# Mini camera quadcopter with prop guards

**Who it is for**
- Teenagers and first-time pilots who want to film indoors and in the garden.
- They buy from our web shop, unbox it alone and crash it within minutes. If it then won't fly, it comes back.

**What it must do**
- Hover for 6 minutes, at 3.7 V and 19 W.
- Send live 720p video to a phone. The pilot aims the camera in flight, from level to straight down, within 1.5 s.
- Hold height and position indoors, without satellite reception.
- Show its state by four icons on the aircraft, and carry lights that can be seen from every side at dusk.
- Let the owner change the battery by hand, and only the right way round. It charges within 3 hours from a 5 V micro USB lead.
- Let the owner change propellers without tools.

**Limits**
- At most 155 mm wide, 135 mm long and 55 mm high, with the camera in any position.
- At most 90 g, ready to fly.
- Guards enclose the blades all round at the sides.
- Dry use, indoors or in calm weather.
- Flies on after a fall of 1.5 m onto a wooden floor.
- Ships assembled, and survives parcel drops of 1 m in its box.
- The camera's window must not touch a flat wall or the box.
- EN IEC 62115 for electric toys, and the rules for 2.4 GHz radio.

**Volume and maker**
- 200,000 a year.
- The maker is a toy and consumer electronics firm with toolmaking, plastics, metalwork, circuit assembly, decorating and packing, and suppliers of motors, cells, modules, springs, fasteners and films.

**Design reasoning**

**What it has to lift, and how hard it lands**

I aim for 70 g, but a first sum by groups comes nearer 78 g, so I size whatever lifts or hits for 80 g. That is 0.20 N per rotor in hover. A fall of 1.5 m brings 0.08 × 9.81 × 1.5 = 1.2 J. I can't turn that into a force without knowing how far things give, so I use a working load of 20 N on one foot or on the nose, 25 times the weight, and leave the fall itself to a test. It will hit far harder: 20 N would need about 60 mm to take up 1.2 J, and the soft feet are 3.3 mm thick.

**Four rings round a narrow body**

The battery, boards and camera need a body about 32 mm wide, and it has to stand between the rotors. With the rotors 79 mm apart across the craft, 33 mm is left between the throats of the guards. A square layout with 79 mm fore and aft as well would be 79 + 58 = 137 mm long, over the limit. No body has to stand between the front and rear rotors, so I close that pitch to 56 mm. The 58 mm rings then overlap by 2 mm and brace each other.

Larger rotors are tempting, since hover power falls as the diameter grows. Within 155 mm of width they could reach about 54 mm. But at equal thrust the torque rises with the diameter. A 44.8 mm propeller needs about 0.75 mN m at 29,000 rpm, by my estimate, and a 54 mm one would need 0.90. The 7 × 16 mm coreless motor is rated at 0.8, so I stay at 44.8 mm. The tips run 0.7 mm inside the throat.

At full power I estimate 35,000 rpm, 1.1 mN m and 28 g per rotor, against a motor peak of 1.3 mN m. That makes 112 g for 80 g of craft, or 1.4 times. It is enough for calm air, and no more.

Brushless motors would last longer, but they need three leads and a three-phase driver each. The brushed ones take two leads and one MOSFET. Their wear stays open until the supplier states a life at hover load.

**The guards are also the frame**

Each ring is a hollow box made by two shells, which meet at a height of 29 mm outside and 25.4 mm at the throat. The lower frame carries nearly everything; the upper shell closes it with 16 screws from below. The box is stiff for its weight and has room for a light strip with 12 LEDs, which glows through the white plastic. The ring stands from 22 to 30.3 mm above the ground, and the whole propeller lies between those heights.

Three spokes carry a cup for each motor, with a soft foot below it. With 20 N on one foot, each spoke takes about 6.7 N over a span of 17.5 mm, fixed at both ends: 58 N mm. The narrow ones measure 2 × 2.7 mm at the ring, a section modulus of 2.4 mm³, so they see about 24 MPa. ABS yields near 40. The third spoke is 3.4 mm wide, because a groove under it hides the motor's leads. At the cup all three are 1 mm deeper.

At 200,000 a year both shells are injection moulded in ABS, with skins of 0.9 to 1.2 mm and 0.55 or 0.75 degrees of draft on most ribs. The battery's hooks are formed through windows in the frame, which saves slides. Most faces where steel shuts on steel lean by 3.5 degrees. The power button is a tongue of the upper shell inside a C-shaped slit, over a tall tactile switch, so there is no loose cap to lose.

**Aiming the camera**

The simplest drive would be a servo in one cheek, straight on the tilt axis. Each cheek is 5 mm wide with its walls, and the servo's thinnest side is 6.2 mm. I lay it behind the head instead, with a 20 tooth pinion on a sector of a 38 tooth gear. Ninety degrees of tilt then take 171 of the servo's 180. A head of about 4 g, even 5 mm out of balance, needs 0.2 mN m; the drive gives 3 continuously at the head. The camera's flex runs down the 1.2 mm gap between head and servo, into a loop with more slack than the 17 mm that the full tilt takes.

The bezel and the bright ring set in it are foremost and will meet walls. So sector and axle are one acetal piece right across the head, and a knock goes from the housing into the axle and on to the frame. The window's crown lies 0.3 mm behind the bezel.

**A battery that a beginner can't plug in wrongly**

At 19 W, 6 minutes take 1.9 Wh. A 600 mAh cell holds 2.2 Wh. It could lie loose behind a door, on a flying plug, but then owners pull on leads and crush the pouch. I give it a hard case that forms the rear half of the belly, slides in from aft on a rail, and plugs itself in as the latch clicks. Three pairs of hooks carry the rail. The peak of 8.8 A, with the servo running, is close to the plug's 9 A, so its heating must be measured or a larger plug chosen; the cell could give 15 A.

Charger, cell protection and USB socket sit inside the case, so a spare charges by itself. The tray and lid are ABS, welded ultrasonically. Foam fills the 1.3 mm between cell and board and leaves room for swelling.

**Boards and leads**

The flight board, 26.4 × 51 mm, lies above the battery on four screws. It carries the controller, inertial sensor, barometer and radio, and it cuts all four motors when one stalls or when the craft has tipped over. A bought WiFi module lies ahead of the battery and takes both cameras. The second one looks down through the belly to hold position. The module's 1 W over 14 cm² of board, shield and fins means a rise of about 45 K at 16 W/m²K. The display board hangs from the upper shell, with one LED under each icon. Its leads are folded, so that they can be plugged in with the shell lifted.

**Putting it together**

Feet go in first, then motors with their leads threaded by hand, then the caps that hold them. Flow camera and video board follow, then the closed camera head, the servo set to level, the flight board, lights and plugs. The upper shell closes the craft, the propellers are pressed on from above, and the battery slides in last, so it ships assembled. To change a motor one takes out 16 screws, pulls off the propeller, unsnaps the motor's cap and threads new leads. That is a bench job.

**Check against the brief**

Size: met, against 155 × 135 × 55 mm. It is 137 × 116 × 48 mm with the camera level. Halfway through the tilt, the bezel's edge and the head's tail swing out to 119 mm of length and 50 mm of height. Mass: met on paper, with 70 g as the aim and 78 g as the sum, under the 90 g limit.

Power: met on paper in steady hover. Four motors at an estimated 1.1 A, with lights, video and controller, draw 5 A, or 18.5 W; the servo's 0.2 A makes that 19.2 W, over the 19, but only while the camera tilts. If the measured hover current is above 5.1 A, the craft must get lighter. Six minutes: to be tested. The cell empties in 7.0 minutes at 19 W, so 6 leaves 14% in it and nothing for hard flying.

Tilt: met, 90 degrees in 1 s of the 1.5 allowed. The 720p camera is met by the module. The video link, position hold, icons in a lit room and lights at dusk are to be tested.

Battery one way round: met by its shape, with the rail only on top and the socket only in front. Changing it by hand: to be tested, for the forces of latch and plug. Charging: met on paper, about 2.5 hours at 0.28 A, against 3. That is long for 6 minutes in the air, and a spare pack is the remedy.

Guards: met all round at the sides; from above and below the rotors are open, and the test house must say whether EN IEC 62115 then asks for grilles. After a crash the rings keep the blades free, so a craft on its back could spin on without a stall while the pilot reaches for it. The flight board therefore also cuts all four motors when its inertial sensor shows that the craft has tipped over. Propellers changed by hand: to be tested, since the press fit must hold in flight and still let go. The two hands are mirror images, and with no mark an owner could mix them up. One wrong propeller flips the craft at take-off, so the clockwise hand is moulded light and the other dark, each with motor caps to match; that costs a second colour of cap.

The window behind its bezel: met against a flat face, by 0.3 mm. The box isn't in the model yet; its insert must keep off the window. Dry use: met, with nothing sealed. The fall: missed on paper, as the spokes yield at about 33 N on one foot. Spokes and feet must be redrawn to take up its energy before it is tested. The parcel drops, EN IEC 62115 and the radio rules are to be tested.

My main worry is the motors, which hover 6% under their rating. Each millimetre that the centre of mass lies aft of the rotors' middle loads the rear pair by 2/56, or 3.6%. Two millimetres would use up the margin, so the first assembled craft gets balanced before anything else. The 0.75 mN m is itself an estimate, and must then be checked by measuring the motors' torque in hover.

design.py (build123d, millimetres) builds the pieces and their assembly, and ends with product, the parts list, where each made piece names the folder of its shop programs. Its other words: bodies: what moves as one, the first standing still; joins: how the copies of a body hold; joints: a tree, each at 0 in the pose drawn; after: joints that move first; holds_by: the pair that keeps a setting, or hand, or load; stops: copies that meet at the end of a range; couples: gears, screws, belts and cables; followers: pushed along until they touch; cables: drawn only; order: each copy with the way it comes from, and how far; show: about six seconds of the product at work; comes_out: pulls right out; limbs: a latch, tab or flap that bends as part of its piece; yearly: how many are made in a year; spec: the ratings, loads, sizes and flows of such a product; drives: what moves each axis; tools: tool points with their payload; balances: it walks, flies, swims or balances. Part 1 of 2:

FILE: design.py
"""Mini camera quadcopter with ring guards. The nose points to -y, the craft's left is +x."""
import math
from functools import cache

from build123d import *


WALL, SKIN, FLAT = 1.0, 0.9, 1.2  # shells and floors; the lower frame's curved skin; ribs and the guards' tops
DRAFT, SHUT = 0.75, 3.5  # on walls, and on the edges of windows where steel shuts on steel
PLAY = 0.2

# Rotors and ring guards
ROTOR_X, ROTOR_Y = 39.5, 28
RING_R, THROAT_R, BELL_R = 29, 23, 4.5
Z_UNDER, Z_THROAT, Z_PART, Z_DECK = 22, 25.4, 29, 30.3  # underside of the rings, inner seam, outer seam, top
CONE, LAND = 4.8, 0.6  # the rings' undersides draw in by this much, below a land at the seam
Z_GUTTER, GUTTER_W, GUTTER_R = 24.3, 2, 0.35  # inside each ring the cone flattens below this height, so that the mould has no knife edge
THROAT_DRAFT, SIDE_DRAFT = 1.5, 5
ROOT_FRONT, ROOT_REAR = -48.2, 46  # where the guards run into the fuselage
NOTCH_R, ROOT_R = 2.5, 3
ROTORS = [(ROTOR_X, -ROTOR_Y), (-ROTOR_X, -ROTOR_Y), (-ROTOR_X, ROTOR_Y), (ROTOR_X, ROTOR_Y)]
CORNERS = ["front left", "front right", "rear right", "rear left"]
WIDE_SPOKES = [120, 60, 300, 240]  # the spoke that carries the motor's leads
BLADE_ANGLES = [72, 131, 88, 51]

# Fuselage
NOSE = [(8.5, -57.7), (11.6, -57.2), (14, -53.4), (14.6, -47)]  # plan at the outer seam
TAIL = [(14.2, 44.5), (12.5, 47.3), (8.5, 48.9)]
UPPER_PLAN = [*NOSE, *TAIL]
LOWER_PLAN = (*NOSE, (15.8, -25), (15.8, 22), *TAIL)
BACK = [(54, 32.8), (48.5, 34.6), (25, 40.7), (10, 43.9), (-10, 46.7), (-25, 47.8), (-38, 48), (-46, 47.2), (-52, 44.9), (-56, 40.8), (-58.4, 35), (-59.5, 27)]
CROWN = (18, 1.4, -2.8)  # this far out, the back lies so much further aft and lower
BEVEL = [(10.2, -0.9, 0), (16.7, 9, -6)]  # the same for both edges of the bevel round each cheek
FLANKS = [  # y, x and z of the crease, z of the scallop's edge and its depth at the foot, x of the foot, height and reach of the blend into the guards
    (-62, 10.6, 46, 37, 4.3, 14.2, 2, 3.6), (-54, 10.7, 46.6, 40, 4.3, 14.2, 2, 3.6), (-46, 10.9, 47, 41.6, 4.2, 14.2, 2, 3.6), (-39, 11, 47, 41.8, 4.4, 14.2, 2.1, 4),
    (-33, 11.1, 47, 41.2, 4.2, 14.3, 2.3, 4.8), (-28, 11.2, 47, 39.2, 3.1, 14.6, 2.6, 6), (-24, 11.2, 46.8, 36.4, 1.7, 15, 3, 7.5), (-19, 11.3, 46.5, 36.7, 0.3, 15.5, 4, 10.3),
    (-12, 11.3, 45.8, 39, 0, 15.8, 5.6, 13.5), (-4, 11.2, 45, 40, 0, 15.9, 6.2, 15.9), (4, 11, 44, 39.8, 0, 16, 6, 16), (13, 10.7, 42.4, 38.8, 0, 16, 5.3, 12.9), (22, 10.3, 40.6, 37.4, 0, 15.7, 4.3, 9.3),
    (31, 9.9, 38.5, 35.9, 0, 15.3, 3.2, 7), (40, 9.5, 36.6, 34.5, 0, 14.8, 2.3, 5.8), (49, 8.9, 34.7, 33.3, 0, 14.1, 1.6, 5), (58, 8.2, 33, 32.4, 0, 13.2, 1, 4)]
BELLY = [  # y, z and half width of the flat
    (-60, 28.2, 12.4), (-52, 26.1, 12.2), (-44, 22.4, 11.5), (-35, 17.1, 10.5), (-26, 11, 9.5), (-17, 6.7, 9),
    (-7, 5.5, 9), (6, 5.3, 9), (20, 5.2, 8.8), (35, 5.2, 8.4), (52, 5.2, 7.8)]
BILGE_R, FLARE, HULL_DRAFT = 3, 68, 7
BATTERY_PLAN = (*LOWER_PLAN[:-3], (14.5, 45.8), (12.8, 48.8), (8.5, 50.4))
STERN = [(39.5, 3.6), (45.5, 5.6), (47.7, 10), (51.5, 27)]
SLOT_X, SLOT_Y, Z_SILL = 9.6, -38.4, 24  # the camera's slot, and the top of the wall behind it
CHEEK_TIP = -50.4  # the hollow in each lower cheek ends here
CHEEK_ROOF = [(-55.7, Z_PART), (-55.1, 34.5), (-53.2, 38), (-50.5, 40.8), (-47, 42.3), (-39.6, 42.9)]  # the upper cheeks are cored up to this line
BAFFLE_Y, Z_ARCH = -36.6, 43.7  # the wall under the roof that shuts the slot behind the head, and its arch over the pinion
SEAM_Y, SEAM_W, SEAM_DEEP, Z_SEAM = -10.7, 0.4, 0.35, 33
RECESS, RECESS_FLARE = [(7.6, -24.8, 14.4), (7.9, -18.6, 5)], 23  # half width, rear edge and height of the ceiling and of the mouth
FLOW_Y, FLOW_HOLE, FLOW_SIDE, FLOW_HIGH = -27.6, 2.6, 5, 4.2

# Button and display
BUTTON_AT, BUTTON_SLOPE, BUTTON_D, DISH = (0, 1.7, 45.3), -9, 5.6, 0.2
TONGUE_Y, TONGUE_R, SLIT_W, SLIT_ARC, RELIEF_D = 2.2, 4.6, 0.6, 270, 1  # the button is a tongue of the shell, inside a slit with round ends
TONGUE_ROOT, Z_TONGUE, TONGUE_PRESS = TONGUE_Y - TONGUE_R * math.cos(math.radians(SLIT_ARC / 2)), 44.4, 3.5
PUSHER_Y, PUSHER_D, SWITCH_Y = -0.9, 1.8, -0.6
FLOAT, STROKE = 0.2, 0.25  # the tongue stands FLOAT above the switch, so that no tolerance presses it; both take a finger about 6 N and strain it by 1.2%
DISPLAY_AT, DISPLAY_SLOPE = (0, 17.3, 42.9), -12
WINDOW_W, WINDOW_L, WINDOW_T, WINDOW_R = 11.4, 15, 0.5, 1.4
ICONS = [(sx * 2.5, DISPLAY_AT[1] + sy * 3.3) for sx, sy in ((1, 1), (1, -1), (-1, -1), (-1, 1))]
ICON_W, ICON_L = 3.8, 5.4
Z_DISPLAY, DISPLAY_W, DISPLAY_FRONT, DISPLAY_REAR = 36, 20, 9.4, 28.4
DISPLAY_SCREWS = [(sx * 8.2, DISPLAY_AT[1]) for sx in (1, -1)]

# Screws: blunt thread-forming screws, which hold by 3 mm of full thread and stop 0.5 short of the floor
SCREW_D, SCREW_L, HEAD_D, HEAD_H = 1.4, 4, 2.7, 1.16
PILOT, CLEARANCE, COUNTERBORE, BOSS_D = 1.1, 1.6, 2.9, 3
TUBE_D = 5  # the bosses under the rings are this wide, for a wall that fills
Z_SEAT, Z_BOSS, Z_TUBE = 24.8, 25.8, 23.6
RING_SCREW_R, RING_SCREW_ANGLES = 26.4, (60, -42)
RING_SCREWS = [(math.copysign(ROTOR_X + RING_SCREW_R * math.cos(math.radians(a)), x), math.copysign(ROTOR_Y + RING_SCREW_R * math.sin(math.radians(a)), y))
               for x, y in ROTORS for a in RING_SCREW_ANGLES]
WEB_SCREWS = [(sx * x, y) for sx in (1, -1) for x, y in ((30.2, 0), (16, -42), (16, 41))]
CHEEK_SCREWS = [(sx * 11.75, -52.6) for sx in (1, -1)]

# Motor pods
MOTOR_D, MOTOR_L, SHAFT_D, SHAFT_OUT, Z_MOTOR = 7, 16, 1, 5, 6.5
POD_D, Z_POD, Z_POD_TOP, Z_BARB = 9.2, 3.3, 18.5, 15.4
SPOKE_W, WIDE_SPOKE_W, SPOKE_H, GROOVE_W, GROOVE_H = 2, 3.4, 2.7, 1.4, 1.4
SPOKE_HEEL = 1  # the spokes are this much deeper at the pod, to bear a knock on the foot
SPOKE_ROOT, SPOKE_END = (4.5, 17.7), (THROAT_R, 24.9)  # radius and height of the top edge
CHANNEL_W, CHANNEL_R, GROOVE_END = 3.8, 5.5, 28.2
FOOT_D = 6
STEM_D, FOOT_BARB = 3, 0.35
COLLAR_H, STIRRUP_R, STIRRUP_W, STIRRUP_ROOT, BARB_W, BARB_H = 5.3, 5.95, 4.7, 1.2, 2, 0.6

# Propellers
PROP_R, PROP_PITCH, ROOT_EASE, CAMBER = 22.4, 26, 5.5, 0.035  # the twist eases off toward the root; the tips run 0.7 inside the throat
HUB_D, HUB_H, HUB_FOOT, Z_HUB, BLADE_UP = 4.2, 4.7, 0.4, 24.5, 2
BLADE = [  # radius, chord, thickness; the tip is square, with round corners
    (1.2, 2.2, 1.1), (4, 4.3, 1), (7, 6.2, 0.9), (10, 7.3, 0.9), (13, 7.6, 0.9), (16, 7.2, 0.9), (18.6, 6.3, 0.85), (20.6, 5.3, 0.8), (21.8, 4.4, 0.75), (PROP_R, 3.2, 0.55)]
BLADE_EDGE = 0.22
AEROFOIL = [(0, 0), (0.05, 0.7), (0.15, 0.97), (0.4, 1), (0.7, 0.97), (0.86, 0.68), (1, 0)]  # share of the chord, share of the thickness over that of the edges; full, so that the blade fills

# Ring lights
Z_STRIP, STRIP_R, STRIP_T, STRIP_H, STRIP_ARC, STRIP_LEDS, LED_PITCH = Z_BOSS, 24.75, 0.2, 1, 232, 12, 20.5  # 0.15 clear of bell mouth and bosses
STRIP_RIBS = [k * LED_PITCH for k in (-5, -1, 1, 5)]

# Camera head, about its tilt axis
PIVOT_Y, PIVOT_Z, TILT = -48, 35.5, 90
HEAD_X, HEAD_Z, HEAD_FLAT, HEAD_SIDE, HEAD_WALL = 9.3, 10, 6.1, 6.2, 1.1
HEAD_FRONT, HEAD_TAIL, BEZEL_FRONT, BEZEL_R, HEAD_FLOOR = -8.2, 11, -11, 9.05, -8.5
BRIGHT_R, BRIGHT_W, BRIGHT_T, LENS_R, LENS_DEEP = 7.95, 1.05, 1, 5.3, 1.5
LENS_DOME, LENS_HOLLOW = 0.2, 0.13  # the rise of the window's two faces; its crown lies behind the bezel, which takes a knock
HOOD_STEP = 0.1  # behind the window
BRIGHT_GATE, LENS_GATE = (0, BRIGHT_W / 2 - BRIGHT_R), (0, 0.55 - LENS_R)  # on their backs
CAMERA_SIDE, CAMERA_L, CAMERA_Y = 8, 5.4, -8.3
TRUNNION_D, TRUNNION_X, SQUARE, SEAT_W = 3.6, 11.5, 3.8, 6.4
PEGS, PEG_D, PEG_L = [(-5.6, 5.6), (-5.6, -5.6), (7.4, 4.7), (7.4, -4.7)], 1.3, 1.8
PEG_PLAYS = (0.04, 0.3, 0.3, 0.04)  # two pegs only carry glue
FLEX_X, FLEX_W = -4.5, 4

# Tilt drive
MODULE, SECTOR_TEETH, PINION_TEETH, BACKLASH = 0.5, 38, 20, 0.12
GEAR_X, GEAR_W, MESH_ANGLE, GEAR_HUB_R, GATE_FLAT = 3.3, 2, 10, 2.75, 2.2
CENTRES = MODULE * (SECTOR_TEETH + PINION_TEETH) / 2
SERVO_Y, SERVO_Z = PIVOT_Y + CENTRES * math.cos(math.radians(MESH_ANGLE)), PIVOT_Z + CENTRES * math.sin(math.radians(MESH_ANGLE))
SERVO_X0, SERVO_X1, SERVO_T, SERVO_H, SPLINE_D, SPLINE_FLATS = -10.2, 1.5, 6.2, 13.4, 3, 2.2
Z_SERVO, SERVO_AFT, SERVO_BARB = SERVO_Z + SERVO_T / 2 - SERVO_H, SERVO_Y + SERVO_T / 2, 0.4

# Boards
BOARD_T, SCREW_FREE = 0.8, 3.8
Z_BOARD, BOARD_X, BOARD_FRONT, BOARD_REAR = 28.2, 13.2, -18, 33
Z_PARTS = Z_BOARD + BOARD_T
BOARD_SCREWS = [(sx * 11.2, y) for sx in (1, -1) for y in (-5.3, 29.5)]
SOCKET_X, SOCKET_L, SOCKET_H, SOCKET_PITCH = 10.3, 4.5, 1.4, 1.2  # Molex Pico-EZmate
SIDE_SOCKETS = {"front light": 0.4, "front motor": 6.4, "rear motor": 12.4, "rear light": 18.4}
SERVO_SOCKET, VIDEO_SOCKET, DISPLAY_SOCKET = (-1, -15), (7.5, -15), (0, 30)
DISPLAY_PADS = [(k * SOCKET_PITCH, 26.8) for k in (2, 1, 0, -1, -2)]
ANTENNA_PAD, BAROMETER_AT = (6.2, 25.4), (1.5, -6.5)
SWITCH_SIDE, SWITCH_H, KEY_D = 6, 15, 3.5
FOAM_SIDE, FOAM_T, FOAM_R = 5, 3, 0.8
Z_VIDEO, VIDEO_X, VIDEO_FRONT, VIDEO_REAR = 21, 11.2, -28.6, -12
VIDEO_SCREWS = [(8.4, -15), (-8.6, -26)]
FLEX_SOCKETS, FLEX_SOCKET_W, FLEX_SOCKET_L, FLEX_SOCKET_H = [(FLEX_X, -21.5), (0.3, -25.5)], 4.4, 2.4, 0.8  # main and flow camera

# Battery
BAY_Y = -7.5
BULKHEAD = 1.4
Z_BATTERY, Z_LID = Z_UNDER - PLAY, 18.3
LEDGE, BEAD_W, BEAD_H = 0.7, 0.4, 0.3  # the step that the lid is welded to, and its energy director
RAIL_NECK, RAIL_FLANGE, HOOKS, HOOK_L = 8, 9.3, (1, 17, 35), 6
RAIL_NOSE, RAIL_TAPER, HOOK_MOUTH, HOOK_FLARE = 3, 1.2, 2, 0.6  # lead-ins, along and across
RAIL_FRONT, RAIL_REAR = BAY_Y + PLAY, HOOKS[-1] + HOOK_L + 1.5
LATCH_X, LATCH_ROOT, LATCH_SLIT, Z_CATCH, CATCH_W, LATCH_LIFT = 4.3, 4, 0.6, 7.7, 4, 4.5
CATCH_NOSE, Z_CATCH_NOSE = BAY_Y - 4.55, Z_CATCH + 0.7  # the lead-in starts above the sill, also when the pack hangs low on its rail
GRIP_Y, GRIP_L = 40.5, 14
CELL_W, CELL_L, CELL_T, CELL_Y, Z_CELL = 20, 40, 8, 2.4, 6.8
CELL_STOP, Z_CELL_STOP, CELL_STOP_R, CELL_BRACE_X = CELL_Y + CELL_L + 0.4, Z_CELL + CELL_T - 1, 0.55, 4.5  # the wall behind the cell, its root and its two braces
CELL_PAD_W, CELL_PAD_L, CELL_PAD_T = 18, 11, 2  # foam in the 1.3 between cell and board, of which swelling takes 0.8
Z_CHARGER, CHARGER_X, CHARGER_FRONT, CHARGER_REAR = 16.1, 11.6, -6.2, 13
CHARGER_PEGS = [(sx * 9.6, 1.4) for sx in (1, -1)]
PLUG_X, PLUG_W, PLUG_H, PLUG_PITCH, PIN_D, PIN_L = -7.2, 5.6, 3.4, 2.6, 1.2, 4.4
PLUG_SHOULDER, PLUG_BACK = -BULKHEAD - PLAY, -4  # from the face of the bay
BATTERY_PADS = [(PLUG_X + sx * PLUG_PITCH / 2, BAY_Y + (PLUG_SHOULDER + PLUG_BACK) / 2) for sx in (-1, 1)]
USB_X, USB_W, USB_H = 6.3, 7.5, 2.45
CELL_PADS = [(-2.4, -1.2), (0.6, -1.2)]
THERMISTOR_AT, THERMISTOR_PADS = (6, 19), [(6.6, 11.5), (8.2, 11.5)]

BOTTOM = (Align.CENTER, Align.CENTER, Align.MIN)
ROTOR_PLACES = [Location((x, y, 0), (0, 0, a)) for (x, y), a in zip(ROTORS, WIDE_SPOKES)]
RING_PLACES = [Location((x, y, 0), (0, 0, 0 if x > 0 else 180)) for x, y in ROTORS]
DISPLAY_PLACE = Location(DISPLAY_AT, (DISPLAY_SLOPE, 0, 0))


def tan(angle):
    return math.tan(math.radians(angle))


def polar(r, angle):
    return r * math.cos(math.radians(angle)), r * math.sin(math.radians(angle))


def post(x, y, z0, z1, d, draft=DRAFT):
    """A round post, d across at z0, that narrows toward z1."""
    h, plane = abs(z1 - z0), Plane((x, y, z0), x_dir=(0.6, 0.8, 0), z_dir=(0, 0, z1 - z0))
    return Solid.make_cone(d / 2, d / 2 - h * tan(draft), h, plane) if draft else Solid.make_cylinder(d / 2, h, plane)


def prism(points, z0, z1, draft=DRAFT):
    """A block with this anticlockwise outline at z0, that narrows toward z1."""
    ends = [[(x, y, z) for x, y in inward([points[-1], *points, points[0]], by)[1:-1]] for z, by in ((z0, 0), (z1, abs(z1 - z0) * tan(draft)))]
    sides = [[ends[0][k - 1], ends[0][k], ends[1][k], ends[1][k - 1]] for k in range(len(points))]
    return Solid(Shell([Face(Wire.make_polygon(corners)) for corners in (*ends, *sides)]))


def rib(x0, x1, y0, y1, z0, z1, draft=DRAFT):
    """A block with these sides at z0, that narrows toward z1."""
    (x0, x1), (y0, y1) = sorted((x0, x1)), sorted((y0, y1))
    return prism([(x0, y0), (x1, y0), (x1, y1), (x0, y1)], z0, z1, draft)


def both_sides(*shapes):
    return [*shapes, *(shape.mirror(Plane.YZ) for shape in shapes)]


def slab(z0, z1):
    return rib(-90, 90, -90, 90, z0, z1, 0)


def bar(plane, points, width):
    """An outline on that plane, as thick as width, half to each side."""
    outline = Face(Wire.make_polygon([plane.from_local_coords((u, v, -width / 2)) for u, v in points]))
    return Solid.extrude(outline, plane.z_dir * width)


def inward(points, by):
    """An open run of points, moved to its left."""
    ways = [(Vector(b) - Vector(a)).normalized() for a, b in zip(points, points[1:])]
    turns = zip([ways[0], *ways], [*ways, ways[-1]])
    return [tuple(Vector(p) + Vector(0, 0, 1).cross(a + b) * (by / (1 + a.dot(b))))[:2] for p, (a, b) in zip(points, turns)]


def closed(curve, *corners):
    """A curve, closed by straight lines from its end round these corners."""
    corners = [curve @ 1, *corners, curve @ 0]
    return Wire([curve, *(Edge.make_line(p, q) for p, q in zip(corners, corners[1:]))])


# The skin. With a wall, each body is the room inside it.

def plan_outline(plan, inset, z):
    half = inward([(0, plan[0][1]), *plan, (0, plan[-1][1])], inset)[1:-1]
    return Wire.make_polygon([*((x, y, z) for x, y in half), *((-x, y, z) for x, y in half[::-1])])


def guard_outline(inset, z):
    """The rim of the four rings and their webs, with a fillet in each notch and at each root."""
    r, notch, root = RING_R - inset, NOTCH_R + inset, ROOT_R + inset
    notch_centre = Vector(ROTOR_X + math.sqrt((RING_R + NOTCH_R) ** 2 - ROTOR_Y**2), 0, z)
    halves = []
    for sy, y in ((-1, ROOT_FRONT), (1, ROOT_REAR)):
        ring = Vector(ROTOR_X, sy * ROTOR_Y, z)
        rise = y + sy * ROOT_R - ring.Y
        root_centre = ring + Vector(-math.sqrt((RING_R + ROOT_R) ** 2 - rise**2), rise)
        a, b, c = root_centre - Vector(0, sy * root), ring + (root_centre - ring).normalized() * r, ring + (notch_centre - ring).normalized() * r
        halves.append((a, c, [Edge.make_tangent_arc(a, (1, 0, 0), b), Edge.make_three_point_arc(b, ring + Vector(r, 0), c)]))
    (a, c, front), (d, e, rear) = halves
    side = [*front, Edge.make_three_point_arc(c, notch_centre - Vector(notch, 0), e), *rear]
    return Wire([*side, *(edge.mirror(Plane.YZ) for edge in side), *(Edge.make_line(p, (-p.X, p.Y, z)) for p in (a, d))])


def throats(wall=0):
    return [post(x, y, Z_UNDER - 1, 50, 2 * (THROAT_R + wall), -THROAT_DRAFT) for x, y in ROTORS]


def flank_section(row, wall):
    """The flank, which sweeps out into the top of the guards. Along the cheek it is scalloped: it stands steeper below a bevel."""
    y, crease_x, crease_z, edge_z, scallop, foot, high, reach = row
    far, z = ROTOR_X + RING_R + 4, Z_DECK - wall * (FLAT / WALL - 1)
    deck = [*((x, z) for x in (far, far - 12, foot + reach + 8, foot + reach)), (foot + 0.3 * reach, Z_DECK + 0.12 * high)]
    bevel = [(crease_x + (foot + scallop - crease_x) * (crease_z - at) / (crease_z - Z_DECK), at) for at in (edge_z, crease_z + 3)]
    flank = [(foot + (bevel[0][0] - foot) * up / (edge_z - Z_DECK), Z_DECK + up) for up in (0.5 * high, 1.3 * high)]
    *poles, top = [(x, y, z) for x, z in inward(deck + flank + bevel, wall)]
    curve = Edge.make_bspline(poles, [0, 0, 0, 0, 1, 2, 3, 4, 5, 5, 5, 5], 3)
    return Face(closed(curve, top, (0, y, top[2]), (0, y, Z_UNDER), (far, y, Z_UNDER)))


def sky(shifts, wall):
    """All that lies over the line of the back, as it moves through these places."""
    line = [(0, y, z) for y, z in inward(BACK, wall)]
    profile = closed(Edge.make_spline(line), (0, line[-1][1], 15), (0, -80, 15), (0, -80, 65), (0, line[0][1], 65))
    return Solid.make_loft([Pos(*shift) * profile for shift in shifts], ruled=len(shifts) == 2)


@cache
def flank(wall):
    with BuildPart() as half:
        loft([flank_section(row, wall) for row in FLANKS])
    return half.solid()


def crown(wall):
    x, aft, drop = CROWN
    return sky([(-x, aft, drop), (0, 0, 0), (x, aft, drop)], wall)


def under_seam(wall):
    """The short length of the fuselage that the groove crosses."""
    with BuildPart() as body:
        add(flank(wall))
        add(rib(0, 19, SEAM_Y - 3, SEAM_Y + 3, Z_PART, 50, 0), mode=Mode.INTERSECT)
        mirror(about=Plane.YZ)
        add(crown(wall), mode=Mode.SUBTRACT)
    return body.solid()


@cache
def canopy(wall=0):
    low = Z_THROAT - 1 - wall
    with BuildPart() as flanks:
        add(flank(wall))
        add([t for t in throats(wall) if t.center().X > 0], mode=Mode.SUBTRACT)
        fillet([e for f in flanks.faces().filter_by(GeomType.CONE) for e in f.edges() if e.bounding_box().min.Z > Z_THROAT + 2], BELL_R - wall)
        mirror(about=Plane.YZ)
    with BuildPart() as body:
        add(Solid.make_loft([plan_outline(UPPER_PLAN, wall + (z - Z_PART) * tan(SIDE_DRAFT), z) for z in (low, 49)], ruled=True))
        add(Solid.make_loft([guard_outline(wall + (z - Z_PART) * tan(2), z) for z in (low, 49)], ruled=True))
        add(flanks.part, mode=Mode.INTERSECT)
        add(crown(wall), mode=Mode.SUBTRACT)
        bevel = Pos(X=-1.2 * wall) * sky(BEVEL, 0) & rib(0, 20, -70, SLOT_Y, 20, 60, 0)
        add([bevel, bevel.mirror(Plane.YZ)], mode=Mode.SUBTRACT)
        if wall:  # inside, the two long creases are rounded
            fillet(body.edges().filter_by(lambda e: e.length > 2 * ROTOR_Y).sort_by(Axis.Z)[-2:], 0.6 * wall)
    return body.solid()


def belly_section(y, z, half, r):
    """A flat bottom, a round bilge and a side that flares out past the hull."""
    arc = [(half + across, y, z + r - down) for down, across in (polar(r, a) for a in (0, FLARE / 2, FLARE))]
    wide = (arc[2][0] + 14 / tan(FLARE), y, arc[2][2] + 14)
    side = [Edge.make_three_point_arc(*arc), Edge.make_line(arc[2], wide), Edge.make_line(wide, (wide[0], y, 60))]
    other = [e.mirror(Plane.YZ) for e in side]
    return Wire([Edge.make_line((-half, y, z), arc[0]), *side, Edge.make_line((wide[0], y, 60), (-wide[0], y, 60)), *other[::-1]])


@cache
def belly(wall=0):
    return Solid.make_loft([belly_section(y, z, row[2], BILGE_R - wall) for (y, z), row in zip(inward([row[:2] for row in BELLY], wall), BELLY)])


@cache
def hull(wall=0, plan=LOWER_PLAN):
    with BuildPart() as body:
        add(Solid.make_loft([plan_outline(plan, wall + (Z_PART - z) * tan(HULL_DRAFT), z) for z in (3, Z_PART + wall)], ruled=True))
        add(belly(wall), mode=Mode.INTERSECT)
    return body.solid()


def guard_cones(wall=0):
    slope, floor, knee = CONE / (Z_PART - LAND - Z_UNDER), Z_UNDER + wall * WALL / SKIN, Z_PART - LAND
    inset = wall * math.hypot(1, slope)
    cone = lambda z: inset + (knee - z) * slope
    foot = [(cone(Z_GUTTER) + GUTTER_W, floor), (cone(Z_GUTTER), Z_GUTTER)] if wall else [(cone(floor), floor)]
    rims = [*foot, (inset + 0.02, knee), (inset, Z_PART + wall)]
    return Solid.make_loft([guard_outline(*rim) for rim in rims], ruled=True)


def recess(wall=0):
    """The notch in the belly that the flow camera looks out of."""
    return Solid.make_loft([Wire.make_polygon([(sx * (x + 1.4 * wall + (rear - y) * tan(RECESS_FLARE)), y, z + wall) for sx, y in ((1, -37), (1, rear + 0.6 * wall), (-1, rear + 0.6 * wall), (-1, -37))])
                            for x, rear, z in RECESS], ruled=True)


# Upper shell

def camera_slot():
    """The slot between the cheeks, below the seam. Its back leans forward above the sill."""
    side = [(-75, 9), (SLOT_Y + (Z_SILL - 9) * tan(DRAFT), 9), (SLOT_Y, Z_SILL), (SLOT_Y - (Z_PART + 1 - Z_SILL) * tan(SHUT), Z_PART + 1), (-75, Z_PART + 1)]
    return rib(-SLOT_X, SLOT_X, -70, BAFFLE_Y, Z_PART, 10, -DRAFT) & bar(Plane.YZ, side, 40)


def along_tilt_axis(d, x0, x1):
    return Solid.make_cylinder(d / 2, x1 - x0, Plane((x0, PIVOT_Y, PIVOT_Z), z_dir=(1, 0, 0)))


def ahead_of_roof():
    """All that lies before the roof's edge; its back leans forward below it."""
    top, edge = 56, BACK[6][1] - WALL
    return bar(Plane.YZ, [(-75, Z_PART - 1), *((SLOT_Y + PLAY + (z - edge) * tan(SHUT), z) for z in (Z_PART - 1, top)), (-75, top)], 40)


def roof_slot():
    return rib(-SLOT_X, SLOT_X, -70, BAFFLE_Y, Z_PART, 55, -DRAFT) & ahead_of_roof()


def seat_outline(gap, top):
    """The side of the frame's trunnion seat, which narrows upward."""
    half = lambda z: SEAT_W / 2 + gap - (z - Z_PART) * tan(SHUT)
    return [(PIVOT_Y + side * half(z), z) for side, z in ((-1, Z_PART), (1, Z_PART), (1, top), (-1, top))]


def seat_notches():
    """They take the frame's seats, and end in the upper halves of the trunnions' bores."""
    return [bar(Plane.YZ, seat_outline(0.1, PIVOT_Z), 2 * (SLOT_X + FLAT + PLAY)), along_tilt_axis(TRUNNION_D + PLAY, -TRUNNION_X - PLAY, TRUNNION_X + PLAY)]


def button_slit():
    low, high, start = Z_TONGUE - 1.5, Z_TONGUE + 2.5, 270 - SLIT_ARC / 2
    with BuildPart() as slit:
        with BuildSketch(Plane.XZ.rotated((0, 0, start))):
            with Locations((TONGUE_R, (low + high) / 2)):
                Trapezoid(SLIT_W + 0.1, high - low, 88.5, rotation=180)
        revolve(axis=Axis.Z, revolution_arc=SLIT_ARC)
        add([post(*polar(TONGUE_R, a), low, high, RELIEF_D - 0.1, -1.5) for a in (start, start + SLIT_ARC)])
    return Pos(Y=TONGUE_Y) * slit.solid()


def window_pocket():
    with BuildPart() as pocket:
        with BuildSketch(Plane(DISPLAY_PLACE).offset(-WINDOW_T)):
            RectangleRounded(WINDOW_W + PLAY, WINDOW_L + PLAY, WINDOW_R + PLAY / 2)
        extrude(amount=3)
    return pocket.solid()


def seam():
    """The groove across the back."""
    with BuildPart() as groove:
        add(rib(-18, 18, SEAM_Y - SEAM_W / 2, SEAM_Y + SEAM_W / 2, Z_SEAM, 50, -0.55))
        add(under_seam(SEAM_DEEP), mode=Mode.SUBTRACT)
    return groove.part


def shell_boss(x, y):
    """Its chamfer finds the socket in the frame."""
    with BuildPart() as boss:
        add(post(x, y, Z_BOSS, 36, BOSS_D, -DRAFT))
        chamfer(boss.edges().filter_by(GeomType.CIRCLE).sort_by(Axis.Z)[0], 0.25)
    return boss.solid()


def make_upper_shell():
    top = 55
    with BuildPart() as room:
        add(slab(Z_UNDER, Z_PART))
        add([post(x, y, Z_THROAT, top, 2 * RING_R - 3.6, 0) for x, y in ROTORS], mode=Mode.SUBTRACT)  # the bell mouths reach below the seam
        add(canopy(WALL))
        add(rib(-18, 18, SEAM_Y - 1.2, SEAM_Y + 1.2, Z_SEAM - 2, top, -DRAFT) - under_seam(WALL + SEAM_DEEP), mode=Mode.SUBTRACT)  # bead behind the groove
        add(rib(-SLOT_X - FLAT, SLOT_X + FLAT, -70, BAFFLE_Y, Z_PART, top, -0.55) & ahead_of_roof(), mode=Mode.SUBTRACT)  # inner walls of the cheeks
        arch = rib(GEAR_X - 0.5, GEAR_X + GEAR_W + 0.5, BAFFLE_Y - 1, BAFFLE_Y + 3, SERVO_Z, Z_ARCH)
        add(rib(-15, 15, BAFFLE_Y, BAFFLE_Y + FLAT, Z_SERVO + SERVO_H, top, -0.55) - arch, mode=Mode.SUBTRACT)
        add(bar(Plane.YZ, [(-70, Z_PART), *CHEEK_ROOF, (CHEEK_ROOF[-1][0] + 0.3, top), (-70, top)], 30), mode=Mode.SUBTRACT)
        add([post(x, y, Z_PART, top, BOSS_D, -0.55) for x, y in CHEEK_SCREWS], mode=Mode.SUBTRACT)
        add([shell_boss(x, y) for x, y in RING_SCREWS + WEB_SCREWS], mode=Mode.SUBTRACT)
        add([post(x, y, Z_DISPLAY + BOARD_T, top, BOSS_D, -DRAFT) for x, y in DISPLAY_SCREWS], mode=Mode.SUBTRACT)
        y = DISPLAY_AT[1]
        add(rib(-WINDOW_W / 2, WINDOW_W / 2, y - WINDOW_L / 2, y + WINDOW_L / 2, Z_DISPLAY + BOARD_T, top, -DRAFT), mode=Mode.SUBTRACT)  # light wells
        add(post(0, PUSHER_Y, Z_PARTS + SWITCH_H + FLOAT, top, PUSHER_D, -DRAFT), mode=Mode.SUBTRACT)  # presses the switch
        aft, low = SERVO_AFT + 0.1, SERVO_Z + 0.5
        lead_in = bar(Plane.YZ, [(aft - 0.5, low + 1.2), (aft + 0.7, low - 0.1), (aft + 4, low - 0.1), (aft + 4, top), (aft - 0.5, top)], 40)
        for x in (SERVO_X0 + 2.5, SERVO_X1 - 1):  # ribs that hold the servo down and forward at both ends
            add(rib(x - FLAT / 2, x + FLAT / 2, BAFFLE_Y + FLAT / 2, aft + 1, Z_SERVO + SERVO_H, top, -0.55), mode=Mode.SUBTRACT)
            add(rib(x - FLAT / 2, x + FLAT / 2, aft, aft + 2.6, low, top, -0.55) & lead_in, mode=Mode.SUBTRACT)
    with BuildPart() as shell:
        add(canopy())
        add(seam(), mode=Mode.SUBTRACT)
        with BuildSketch(Plane(DISPLAY_PLACE)):  # raised frame of the display
            RectangleRounded(WINDOW_W + 2, WINDOW_L + 2, WINDOW_R + 0.6)
        extrude(amount=-1.5, taper=-14)
        add(room.part, mode=Mode.SUBTRACT)
        add([roof_slot(), window_pocket(), button_slit()], mode=Mode.SUBTRACT)
        add(Location(BUTTON_AT, (BUTTON_SLOPE, 0, 0)) * post(0, 0, -DISH, 1, BUTTON_D - DISH, -30), mode=Mode.SUBTRACT)
        add([rib(x - ICON_W / 2, x + ICON_W / 2, y - ICON_L / 2, y + ICON_L / 2, Z_DISPLAY, 46) for x, y in ICONS], mode=Mode.SUBTRACT)
        add(seat_notches(), mode=Mode.SUBTRACT)
        add([post(x, y, Z_BOSS - 1, Z_SEAT + SCREW_L + 0.5, PILOT, 0) for x, y in RING_SCREWS + WEB_SCREWS], mode=Mode.SUBTRACT)
        add([post(x, y, Z_PART - 1, Z_PART + 2.5 * SCREW_L, PILOT, 0) for x, y in CHEEK_SCREWS], mode=Mode.SUBTRACT)  # deep, to core the boss
        add([post(x, y, Z_DISPLAY, Z_DISPLAY + SCREW_L + 0.5, PILOT, 0) for x, y in DISPLAY_SCREWS], mode=Mode.SUBTRACT)
    return shell.part


# Lower frame

def spoke_top(r):
    (r0, z0), (r1, z1) = SPOKE_ROOT, SPOKE_END
    return z0 + (z1 - z0) * (r - r0) / (r1 - r0)


def lead_groove():
    """The way of the motor's leads under the wide spoke, where nibs 0.8 apart pinch the pair, and a window in the web that passes their plug."""
    ceiling = lambda r: (r, spoke_top(r) - SPOKE_H + GROOVE_H)
    end = ceiling(THROAT_R + WALL / 2)
    groove = bar(Plane.XZ, [(4.5, 10), ceiling(4.5), end, (GROOVE_END - 1, end[1]), (GROOVE_END - 1, 10)], GROOVE_W - 0.04)
    nibs = [post(r, side * 0.8, 9, Z_PART, 0.8, 0) for r in (10, 15, 20) for side in (1, -1)]
    return groove + rib(THROAT_R + 1.6, GROOVE_END, -0.85, 0.85, 10, end[1] - 0.1, 0) - nibs


def pod_slots():
    return [Rot(Z=a) * rib(2.5, 8, -GROOVE_W / 2, GROOVE_W / 2, Z_BARB - 1.4, Z_POD - 1, -0.55) for a in (0, 120, 240)]


@cache
def pod():
    """A motor cup with its three spokes; the wide one lies along +x."""
    r, seat = POD_D / 2, MOTOR_D / 2 + 0.01
    with BuildPart() as cup:
        with BuildSketch(Plane.XZ):
            Polygon((0, Z_POD), (r - 1, Z_POD), (r - 0.15, Z_POD + 0.9), (r, Z_BARB + 0.3), (r - 0.04, Z_POD_TOP), (0, Z_POD_TOP), align=None)
        revolve(axis=Axis.Z)
        with PolarLocations(0, 3):
            add(rib(3, CHANNEL_R, -CHANNEL_W / 2, CHANNEL_W / 2, Z_BARB + 0.3, Z_POD + 1, 0.55))
            add(rib(3, CHANNEL_R, -CHANNEL_W / 2, CHANNEL_W / 2, Z_BARB + 0.3, Z_POD_TOP - 0.3))
        with PolarLocations(0, 3, start_angle=60):  # barbs for the collar
            add(bar(Plane.XZ, [(4, Z_BARB), (r + BARB_H, Z_BARB), (r + BARB_H, Z_BARB + 0.6), (4, Z_POD_TOP - 0.2)], BARB_W))
        ends = (CHANNEL_R - 0.5, THROAT_R + WALL / 2)
        outline = [*((x, spoke_top(x)) for x in ends), (ends[1], spoke_top(ends[1]) - SPOKE_H), (ends[0], spoke_top(ends[0]) - SPOKE_H - SPOKE_HEEL)]
        add([Rot(Z=a) * bar(Plane.XZ, outline, w) for a, w in ((0, WIDE_SPOKE_W), (120, SPOKE_W), (240, SPOKE_W))])
        with BuildSketch(Plane.XZ):  # the 7 mm can stands on a shoulder; the bore has a lead-in
            Polygon((0, 0), (STEM_D / 2, 0), (STEM_D / 2, Z_POD + FLAT), (2.8, Z_POD + FLAT), (2.9, Z_MOTOR), (seat, Z_MOTOR),
                    (seat + 0.11, Z_POD_TOP - 0.4), (seat + 0.25, Z_POD_TOP), (0, Z_POD_TOP), align=None)
        revolve(axis=Axis.Z, mode=Mode.SUBTRACT)
        for a in range(30, 360, 60):  # crush ribs grip the can by 0.09, straight at its foot and drafted above
            at = polar(MOTOR_D / 2 + 0.355, a)
            add([post(*at, Z_MOTOR - 0.5, Z_MOTOR + 2.6, 0.8, 0), post(*at, Z_MOTOR + 2.6, Z_POD_TOP - 1, 0.8, 0.6)])
        add(pod_slots(), mode=Mode.SUBTRACT)
    return cup.solid()


def hooks():
    """They carry the battery's rail."""
    lip, back = RAIL_NECK + PLAY, RAIL_FLANGE + PLAY + FLAT
    return both_sides(*(prism([(lip, y), (back, y), (back, y + HOOK_L), (lip + HOOK_FLARE, y + HOOK_L), (lip, y + HOOK_L - HOOK_MOUTH)], Z_UNDER + 0.5, Z_LID + WALL + PLAY, 0) for y in HOOKS))


def hook_windows():
    """The rail's way through each hook, which flares outward and downward at its mouth."""
    inner, outer, low, high = RAIL_NECK + 0.1, RAIL_FLANGE + PLAY, Z_BATTERY - WALL - PLAY, Z_UNDER + 2
    way = lambda y, flare: Wire.make_polygon([(inner, y, low - flare), (outer + flare, y, low - flare), (outer + flare, y, high), (inner, y, high)])
    return both_sides(*(Solid.make_loft([way(y - 0.1, 0), way(y + HOOK_L - HOOK_MOUTH - 0.2, 0), way(y + HOOK_L + 0.1, HOOK_FLARE - 0.1)], ruled=True) for y in HOOKS))


def bulkhead_notches():
    """For the battery's catch, and for its plug, which comes down with the flight board; its pins pass the bay's roof. Above the plug's shoulders they are one."""
    half, pins, front, rear, top = PLUG_W / 2 + 0.1, (PLUG_PITCH + PIN_D) / 2 + PLAY, BAY_Y - 2, BAY_Y + 0.1, Z_UNDER + WALL + 0.2
    return [rib(-CATCH_W / 2 - 0.3, CATCH_W / 2 + 0.3, front, rear, Z_CATCH, top, -SHUT),
            rib(PLUG_X - half, PLUG_X + half, front, rear - 0.08, Z_CHARGER - PLUG_H - PLAY, top, -SHUT),
            rib(PLUG_X, 0, front, rear, Z_CHARGER + 0.5, top, -SHUT),
            rib(PLUG_X - pins, PLUG_X + pins, BAY_Y, BAY_Y + PIN_L + 0.3, Z_UNDER - 0.5, top, -SHUT)]


def cradle_side(barbed):
    """A wall beside the servo, with a stop in front and a rib to stand on. The servo lies toward -x, and comes in from aft past the barb."""
    front, aft, top = SERVO_Y - SERVO_T / 2 - 0.05, SERVO_AFT + 0.05, Z_SERVO + 4
    end = [(FLAT, aft + 1.4), (0.2, aft + 1.4), (-SERVO_BARB, aft + 0.2), (-SERVO_BARB, aft), (0, aft)] if barbed else [(FLAT, aft), (0.2, aft), (0, aft - 0.6)]
    outline = [(-WALL, front - 0.9), (FLAT, front - 0.9), *end, (0, front), (-WALL, front)]
    return prism(outline, top, 5, -0.55) + rib(-1.6, FLAT / 2, SERVO_Y - FLAT / 2, SERVO_Y + FLAT / 2, Z_SERVO, 5, -0.55)


def belly_fittings():
    """What stands on the belly's floor: the servo's cradle, the flow camera's pocket, the video board's posts and the rib behind the battery plug."""
    floor, back = RECESS[0][2] + WALL, BAY_Y + PLUG_BACK - 0.1
    with BuildPart() as fittings:
        add([Pos(X=SERVO_X1 + 0.08) * cradle_side(False), Pos(X=SERVO_X0 - 0.08) * cradle_side(True).mirror(Plane.YZ)])
        add(rib(PLUG_X - FLAT / 2, PLUG_X + FLAT / 2, back - 4, back, Z_CHARGER, 5, -0.55)
            & bar(Plane.YZ, [(back + 0.5, 4), (back + 0.5, Z_CHARGER - 1.8), (back - 0.6, Z_CHARGER - 0.2), (back - 1.6, Z_CHARGER - 0.2), (back - 3.8, 4)], 30))
        side = FLOW_SIDE / 2 + 0.05
        add(rib(-side - FLAT, side + FLAT, FLOW_Y - side - FLAT, FLOW_Y + side + FLAT, floor + 2, 5, -0.55))
        add(rib(-side, side, FLOW_Y - side, FLOW_Y + side, floor, floor + 2.5, 0), mode=Mode.SUBTRACT)
        add([post(x, y, Z_VIDEO, 5, BOSS_D, -0.55) for x, y in VIDEO_SCREWS])
        add(belly(WALL / 2), mode=Mode.INTERSECT)
        add(recess(WALL / 2), mode=Mode.SUBTRACT)
    return fittings.part


def trough():
    """The hollow of the rings and their webs, rounded at the foot of each throat."""
    with BuildPart() as hollow:
        add(guard_cones(SKIN))
        add([post(x, y, Z_UNDER, 40, 2 * (THROAT_R + WALL) + 0.3) for x, y in ROTORS], mode=Mode.SUBTRACT)
        fillet([e for f in hollow.faces().filter_by(GeomType.CONE) for e in f.edges() if e.bounding_box().max.Z < Z_GUTTER], GUTTER_R)
    return hollow.part

def make_lower_frame():
    screws = RING_SCREWS + WEB_SCREWS
    with BuildPart() as room:
        add(hull(SKIN))
        add([rib(-30, 30, BAY_Y - BULKHEAD, 70, Z_UNDER + WALL, 0, -0.55), recess(WALL)], mode=Mode.SUBTRACT)
        add(trough())
        add([post(x, y, Z_STRIP + STRIP_H, Z_UNDER, TUBE_D, -DRAFT) for x, y in RING_SCREWS], mode=Mode.SUBTRACT)
        add([post(x, y, Z_THROAT, 40, 2 * (THROAT_R + WALL) + 0.8, 0) for x, y in ROTORS])
        add([post(x, y, Z_STRIP, 40, 2 * STRIP_R, 0) for x, y in ROTORS])  # the bosses' sockets keep the light strip from under the bosses
        add(rib(-SLOT_X - FLAT, SLOT_X + FLAT, -70, SLOT_Y + BULKHEAD, Z_PART + 2, 10, -DRAFT), mode=Mode.SUBTRACT)  # walls round the camera's slot
        add(rib(-15, 15, -70, CHEEK_TIP, Z_PART + 2, 10, -DRAFT), mode=Mode.SUBTRACT)
        add(rib(0.15 - SLOT_X, SLOT_X - 0.15, SLOT_Y - 1, SLOT_Y + 2, Z_SILL, 40, -DRAFT))
        add([post(x, y, Z_BOSS + 0.8, Z_UNDER, TUBE_D, -DRAFT) for x, y in WEB_SCREWS], mode=Mode.SUBTRACT)
        add([post(x, y, Z_BOARD, Z_UNDER, BOSS_D, -DRAFT) for x, y in BOARD_SCREWS], mode=Mode.SUBTRACT)
        strip_rib = bar(Plane.XZ, [(THROAT_R + 0.6, Z_UNDER), (THROAT_R + 0.6, Z_THROAT - 0.2), (STRIP_R - 0.5, Z_THROAT - 0.2), (STRIP_R - 0.5, Z_STRIP), (STRIP_R, Z_STRIP),
                                   (STRIP_R, Z_STRIP + STRIP_H), (STRIP_R + 0.4, Z_STRIP + STRIP_H + 0.4), (28, Z_STRIP + STRIP_H + 0.4), (28, Z_UNDER)], 2) & rib(20, 27.6, -0.68, 0.68, Z_UNDER - 0.5, Z_PART)
        add([place * Rot(Z=a) * strip_rib for place in RING_PLACES for a in STRIP_RIBS], mode=Mode.SUBTRACT)  # ribs that carry the light strips
    with BuildPart() as frame:
        add(hull())
        add([rib(-30, 30, BAY_Y, 70, Z_UNDER, 0, -0.55), recess()], mode=Mode.SUBTRACT)  # battery bay
        add(guard_cones())
        add([post(x, y, Z_PART, Z_TUBE, TUBE_D) for x, y in RING_SCREWS])
        add(throats(), mode=Mode.SUBTRACT)
        add(room.part, mode=Mode.SUBTRACT)
        add(camera_slot(), mode=Mode.SUBTRACT)
        add(belly_fittings())
        add(both_sides(rib(SLOT_X, SLOT_X + FLAT, -70, SLOT_Y, Z_PART, PIVOT_Z, 0.55) & bar(Plane.YZ, seat_outline(0, PIVOT_Z - 0.05), 30)))  # lower halves of the trunnion seats
        add(along_tilt_axis(TRUNNION_D + PLAY, -TRUNNION_X, TRUNNION_X), mode=Mode.SUBTRACT)
        add(hooks())
        add(hook_windows() + bulkhead_notches(), mode=Mode.SUBTRACT)
        add([place * pod() for place in ROTOR_PLACES])
        add([place * lead_groove() for place in ROTOR_PLACES], mode=Mode.SUBTRACT)
        add(post(0, FLOW_Y, RECESS[0][2] + WALL + 0.1, RECESS[0][2] - 1, FLOW_HOLE - 0.4, -15), mode=Mode.SUBTRACT)
        add([post(x, y, Z_BOSS, Z_PART + 1, BOSS_D + 0.15, -DRAFT) for x, y in screws], mode=Mode.SUBTRACT)  # sockets that locate the upper shell
        add([Location((x, y), math.degrees(math.atan2(y - rotor[1], x - rotor[0]))) * rib(-2.2, -0.5, -1.1, 1.1, Z_BOSS, Z_PART, 0)
             for k, (x, y) in enumerate(RING_SCREWS) for rotor in [ROTORS[k // 2]]], mode=Mode.SUBTRACT)  # open toward the light strip
        seats = [(x, y, Z_SEAT) for x, y in screws] + [(x, y, Z_PART - WALL) for x, y in CHEEK_SCREWS]
        add([post(x, y, z, z - 6, COUNTERBORE, -DRAFT) for x, y, z in seats], mode=Mode.SUBTRACT)
        add([post(x, y, z - 1, z + 2, CLEARANCE, 0) for x, y, z in seats], mode=Mode.SUBTRACT)
        add([post(x, y, z + 1, z - SCREW_L, PILOT, 0) for holes, z in ((BOARD_SCREWS, Z_BOARD), (VIDEO_SCREWS, Z_VIDEO)) for x, y in holes], mode=Mode.SUBTRACT)
    return frame.part


# Rotors

def collar_windows():
    return [Rot(Z=a) * rib(2.9, 6, -1.1, 1.1, COLLAR_H - 2, COLLAR_H + 1, 0) for a in (0, 120, 240)]


def stirrup_back(z):
    """Radius and height on a stirrup's inner face. It leans, as the mould shuts on it through the stirrup."""
    return POD_D / 2 + (STIRRUP_ROOT - z) * tan(SHUT), z


def motor_collar():
    """Caps the motor; its three stirrups snap over the pod's barbs."""
    r, hang = POD_D / 2, Z_BARB - Z_POD_TOP - PLAY
    with BuildPart() as collar:
        Cone(r, r - 0.08, COLLAR_H, align=BOTTOM)
        fillet(collar.edges().group_by(Axis.Z)[-1], 1.7)
        with BuildPart(mode=Mode.PRIVATE) as stirrup:
            add(bar(Plane.XZ, [stirrup_back(hang - 1.1), (STIRRUP_R, hang - 1.1), (STIRRUP_R - 0.4, 2.2), (3.9, 3.4), (3.9, STIRRUP_ROOT), stirrup_back(STIRRUP_ROOT)], STIRRUP_W))
            add(rib(0, 8, -STIRRUP_W / 2, STIRRUP_W / 2, hang - 1.1, 4, 0.55), mode=Mode.INTERSECT)
            add(rib(3, 8, -BARB_W / 2 - 0.1, BARB_W / 2 + 0.1, hang, 4, -0.55), mode=Mode.SUBTRACT)
        with PolarLocations(0, 3, start_angle=60):
            add(rib(2, 8, -STIRRUP_W / 2, STIRRUP_W / 2, 0, STIRRUP_ROOT, 0), mode=Mode.SUBTRACT)  # frees the stirrup, so that it bends by under 2%
            add(stirrup.part)
        with BuildSketch(Plane.XZ):
            bore, ceiling = MOTOR_D / 2 + 0.03, Z_MOTOR + MOTOR_L - Z_POD_TOP + PLAY
            Polygon((0, 0), (bore + 0.3, 0), (bore + 0.04, 0.3), (bore, ceiling - 0.35), (bore - 0.35, ceiling), (1.5, ceiling), (1.5, COLLAR_H), (0, COLLAR_H), align=None)
        revolve(axis=Axis.Z, mode=Mode.SUBTRACT)
        add(collar_windows(), mode=Mode.SUBTRACT)
    return collar.part


def make_motor_collar_cw():
    return motor_collar()


def make_motor_collar_ccw():
    return motor_collar()


def make_foot():
    """A soft bumper; its barbed stem snaps through the pod's floor."""
    top = Z_POD + FLAT
    with BuildPart() as foot:
        with BuildSketch(Plane.XZ):
            with BuildLine():
                tip = JernArc((0, 0), (1, 0), 2.2, 60)
                Polyline(tip @ 1, (FOOT_D / 2, Z_POD), (STEM_D / 2 - 0.02, Z_POD), (STEM_D / 2 - 0.02, top), (STEM_D / 2 + FOOT_BARB, top),
                         (STEM_D / 2 + FOOT_BARB, top + 0.3), (1, top + 1.6), (0, top + 1.6), (0, 0))
            make_face()
        revolve(axis=Axis.Z)
    return foot.part


def blade_line(hand, r, y):
    """The height of a blade's twisted, cambered middle; hand is 1 for a propeller that turns anticlockwise."""
    return BLADE_UP + hand * y * PROP_PITCH / (2 * math.pi * math.hypot(r, ROOT_EASE)) - CAMBER * y * y


def blade_section(hand, r, chord, thickness):
    """An aerofoil with a round nose and a fine trailing edge."""
    stations = [(hand * chord * (0.5 - along), (BLADE_EDGE + (thickness - BLADE_EDGE) * share) / 2) for along, share in AEROFOIL]
    back, face = ([Vector(r, y, blade_line(hand, r, y) + side * half) for y, half in stations] for side in (1, -1))
    curves = [Edge.make_spline(points, parameters=[math.sqrt(along) for along, _ in AEROFOIL]) for points in (back, face)]
    return Face(Wire([*curves, *(Edge.make_line(back[k], face[k]) for k in (0, -1))]))


def propeller(hand):
    """It lifts a quarter of the craft at 29000 rpm and 0.75 mN m. On 3.7 V its 0.65 ohm motor reaches 35000 rpm at 1.1 mN m and 1.6 A, and lifts 28 g: 1.4 times as much."""
    with BuildPart() as prop:
        loft([blade_section(hand, *row) for row in BLADE])
        add(prop.part.rotate(Axis.Z, 180))
        with BuildSketch(Plane.XZ):  # the hub ends in a dome
            with BuildLine():
                dome = CenterArc((0, HUB_H - HUB_D / 2), HUB_D / 2, 0, 90)
                Polyline(dome @ 1, (0, 0), (HUB_D / 2 - HUB_FOOT, 0), (HUB_D / 2, HUB_FOOT), dome @ 0)
            make_face()
        revolve(axis=Axis.Z)
        with BuildSketch():  # three flats grip the 1 mm shaft by 0.09, and flow into the corners between them
            Circle(SHAFT_D / 2 + 0.08)
            RegularPolygon(SHAFT_D / 2 - 0.045, 3, major_radius=False, mode=Mode.INTERSECT)
        extrude(amount=Z_MOTOR + MOTOR_L + SHAFT_OUT - Z_HUB, mode=Mode.SUBTRACT)
        Cone(SHAFT_D / 2 + 0.3, SHAFT_D / 2 - 0.1, 0.4, align=BOTTOM, mode=Mode.SUBTRACT)
    return prop.part


def make_propeller_ccw():
    return propeller(1)


def make_propeller_cw():
    return propeller(-1)


def make_motor():
    with BuildPart() as can:
        Cylinder(MOTOR_D / 2, MOTOR_L, align=BOTTOM)
        chamfer(can.edges().filter_by(GeomType.CIRCLE), 0.2)
        add(post(0, 0, MOTOR_L, MOTOR_L + 0.7, 2.6, 0))
        add(post(0, 0, 1, MOTOR_L + 1, SHAFT_D + 0.04, 0), mode=Mode.SUBTRACT)
    return can.part


def make_motor_shaft():
    with BuildPart() as shaft:
        add(post(0, 0, 1.05, MOTOR_L + SHAFT_OUT, SHAFT_D, 0))
        chamfer(shaft.edges().sort_by(Axis.Z)[-1], 0.1)
    return shaft.part


def make_light_strip():
    """A flexible strip, bent into its ring; its LEDs glow through the shell."""
    with BuildPart() as strip:
        with BuildSketch(Plane.XZ.rotated((0, 0, -STRIP_ARC / 2))):
            with Locations((STRIP_R, 0)):
                Rectangle(STRIP_T, STRIP_H, align=(Align.MAX, Align.MIN))
        revolve(axis=Axis.Z, revolution_arc=STRIP_ARC)
        with PolarLocations(STRIP_R + 0.2, STRIP_LEDS, start_angle=-LED_PITCH * (STRIP_LEDS - 1) / 2, angular_range=LED_PITCH * STRIP_LEDS):
            with Locations((0, 0, STRIP_H / 2)):
                Box(0.5, 1, 0.5)
    return strip.part


# Camera head and its drive, about the tilt axis

def head_section(y, wall):
    """The faceted outline; it shrinks away from the seam, which gives the draft."""
    x, z = HEAD_X - wall - abs(y) * tan(1), HEAD_Z - wall - abs(y) * tan(4.5)
    flat, side = HEAD_FLAT - 0.4 * wall - abs(y) * tan(1), HEAD_SIDE - 0.4 * wall - abs(y) * tan(4.5)
    half = [(flat, -z), (x, -side), (x, side), (flat, z)]
    return Face(Wire.make_polygon([*((u, y, v) for u, v in half), *((-u, y, v) for u, v in half[::-1])]))


def along_lens(x, z, y0, y1, d, draft=DRAFT):
    return Rot(X=-90) * post(x, -z, y0, y1, d, draft)


def head_front_body(wall):
    with BuildPart() as body:
        loft([head_section(y, wall) for y in (0, HEAD_FRONT - 0.5)], ruled=True)
        add(along_lens(0, 0, HEAD_FRONT, BEZEL_FRONT - 1, 2 * (BEZEL_R - wall) + 0.2, 0))
        with BuildSketch():
            r, front = BEZEL_R - wall, HEAD_FLOOR if wall else BEZEL_FRONT
            Polygon((0, front), (r - 0.35, front), (r - 0.05, front + 0.3), (r, HEAD_FRONT + 0.4 * wall), (r + 3.6, HEAD_FRONT + 0.4 * wall + 3.4), (r + 3.6, 2), (0, 2), align=None)
        revolve(axis=Axis.Y, mode=Mode.INTERSECT)
    return body.part


def trunnion_notch():
    """Takes the round end of the tilt sector's axle."""
    return Solid.make_cylinder(TRUNNION_D / 2 + 0.03, 4, Plane((2 - HEAD_X, 0, 0), z_dir=(-1, 0, 0)))


def key_notch():
    """Takes the square of the tilt sector."""
    half = SQUARE / 2 + 0.02
    return rib(HEAD_X - 2, HEAD_X + 1, -half, half, -half, half, 0)


def gear_slot():
    """For the tilt sector. The pinion clears both its ends when the head is on a stop, and its side keeps the pinion on its shaft."""
    x0, x1 = GEAR_X - 0.5, GEAR_X + GEAR_W + 0.5
    return Rot(X=-90) * rib(x0, x1, -7.7, 12, -2.7, 12, -0.55)


def pinion_notch():
    """The end of the gear slot, in the front half."""
    return gear_slot() & slab(-12, -HEAD_Z + 3)


def make_head_front():
    side = CAMERA_SIDE / 2 + 0.05
    with BuildPart() as room:
        add(head_front_body(HEAD_WALL))
        add([along_lens(x, z, 0, BEZEL_FRONT, PEG_D + 2, -DRAFT) for x, z in PEGS], mode=Mode.SUBTRACT)
        add([Rot(X=-90) * rib(side, x, -z - 0.6, -z + 0.6, CAMERA_Y + CAMERA_L - 0.8, BEZEL_FRONT, -DRAFT) for x, z in PEGS if x > 0], mode=Mode.SUBTRACT)
        add(Rot(X=-90) * rib(-side - FLAT, side + FLAT, -side - FLAT, side + FLAT, CAMERA_Y + CAMERA_L - 0.8, BEZEL_FRONT, -DRAFT), mode=Mode.SUBTRACT)
        add(Rot(X=-90) * rib(-side, side, -side, side, CAMERA_Y, -1, -0.55))  # pocket of the camera module
    with BuildPart() as front:
        add(head_front_body(0))
        add(room.part, mode=Mode.SUBTRACT)
        with BuildSketch():  # lens seat and the stepped hood behind it
            seat = BEZEL_FRONT + LENS_DEEP
            Polygon((0, BEZEL_FRONT), (LENS_R + 0.45, BEZEL_FRONT), (LENS_R + 0.05, BEZEL_FRONT + 0.4), (LENS_R + 0.05, seat), (4, seat), (3.7, seat + HOOD_STEP), (3, seat + HOOD_STEP),
                    (2.3, seat + 2 * HOOD_STEP), (2.3, CAMERA_Y + 1), (0, CAMERA_Y + 1), align=None)
            with Locations((BRIGHT_R + 0.05, BEZEL_FRONT)):
                Rectangle(BRIGHT_W + 0.1, BRIGHT_T, align=(Align.MAX, Align.MIN))
        revolve(axis=Axis.Y, mode=Mode.SUBTRACT)
        with BuildSketch(Plane.XZ.offset(-1)):  # the first peg locates, and the opposite one clocks in a slot
            round_hole, slot = PEGS[0], PEGS[-1]
            with Locations(*PEGS[:-1]):
                Circle(PEG_D / 2)
            with Locations(slot):
                SlotOverall(PEG_D + 2 * PLAY, PEG_D, rotation=math.degrees(math.atan2(slot[1] - round_hole[1], slot[0] - round_hole[0])))
        extrude(amount=PEG_L + 2.5, mode=Mode.SUBTRACT)
        for gate, deep in ((BRIGHT_GATE, BRIGHT_T), (LENS_GATE, LENS_DEEP)):  # pockets for the vestiges of the gates
            add(along_lens(*gate, BEZEL_FRONT + deep, BEZEL_FRONT + deep + 0.5, BRIGHT_W + 0.06, 0), mode=Mode.SUBTRACT)
        add([key_notch(), trunnion_notch(), pinion_notch()], mode=Mode.SUBTRACT)
    return front.part


def head_rear_body(wall):
    """Round below, where it passes the servo. Its top runs on under the roof, and stops on the wall there 2.5 degrees above level; the bezel stops on the sill at 97."""
    r = HEAD_Z - wall
    with BuildPart() as body:
        loft([head_section(y, wall) for y in (0, HEAD_TAIL + 1)], ruled=True)
        with BuildSketch(Plane.YZ):
            with BuildLine():
                round_part = CenterArc((0, 0), r, -80, 80)
                Polyline(round_part @ 1, (HEAD_TAIL - wall, 7.5), (HEAD_TAIL - wall, 12), (-1, 12), (-1, -r - 0.34), round_part @ 0)
            make_face()
        extrude(amount=HEAD_X + 1, both=True, mode=Mode.INTERSECT)
    return body.part


def head_openings():
    """The gear slot, with a nick that faces the pinion's timing hole when the head is level. The camera's flex is laid in through it, into a slot of its own."""
    mark = HEAD_Z * math.sin(math.radians(MESH_ANGLE))
    return [gear_slot(), Rot(X=-90) * rib(GEAR_X, GEAR_X + GEAR_W + 1.5, -mark - 0.5, -mark + 0.5, 7, 12, 0), Rot(X=-90) * rib(FLEX_X - FLEX_W / 2 - 0.3, GEAR_X, -1.2, 0.4, 7, 12, 0)]


def make_head_rear():
    with BuildPart() as room:
        add(head_rear_body(HEAD_WALL))
        add([along_lens(x, z, 0, HEAD_Z + 1, PEG_D + 1.2, -DRAFT) for x, z in PEGS], mode=Mode.SUBTRACT)
    with BuildPart() as rear:
        add(head_rear_body(0))
        add(room.part, mode=Mode.SUBTRACT)
        add([along_lens(x, z, 0, -PEG_L, PEG_D - play, 0) for (x, z), play in zip(PEGS, PEG_PLAYS)])
        chamfer(rear.edges().filter_by(GeomType.CIRCLE).group_by(Axis.Y)[0], 0.25)
        add([key_notch(), trunnion_notch(), *head_openings()], mode=Mode.SUBTRACT)
    return rear.part


def make_bright_ring():
    with BuildPart() as ring:
        Cylinder(BRIGHT_R, BRIGHT_T + 0.1, align=BOTTOM)
        Cylinder(BRIGHT_R - BRIGHT_W, BRIGHT_T + 0.1, align=BOTTOM, mode=Mode.SUBTRACT)
        chamfer(ring.edges().group_by(Axis.Z)[-1], 0.15)
    return ring.part


def make_lens_window():
    """Both faces are curved alike, so that it leaves the camera's focus alone."""
    with BuildPart() as window:
        with BuildSketch(Plane.XZ):
            with BuildLine():
                outside = TangentArc((0, WALL + LENS_DOME), (LENS_R, WALL), tangent=(1, 0))
                inside = TangentArc((0, LENS_HOLLOW), (LENS_R - 1, 0), tangent=(1, 0))
                Polyline(inside @ 1, (LENS_R, 0), outside @ 1)
                Line(inside @ 0, outside @ 0)
            make_face()
        revolve(axis=Axis.Z)
    return window.part
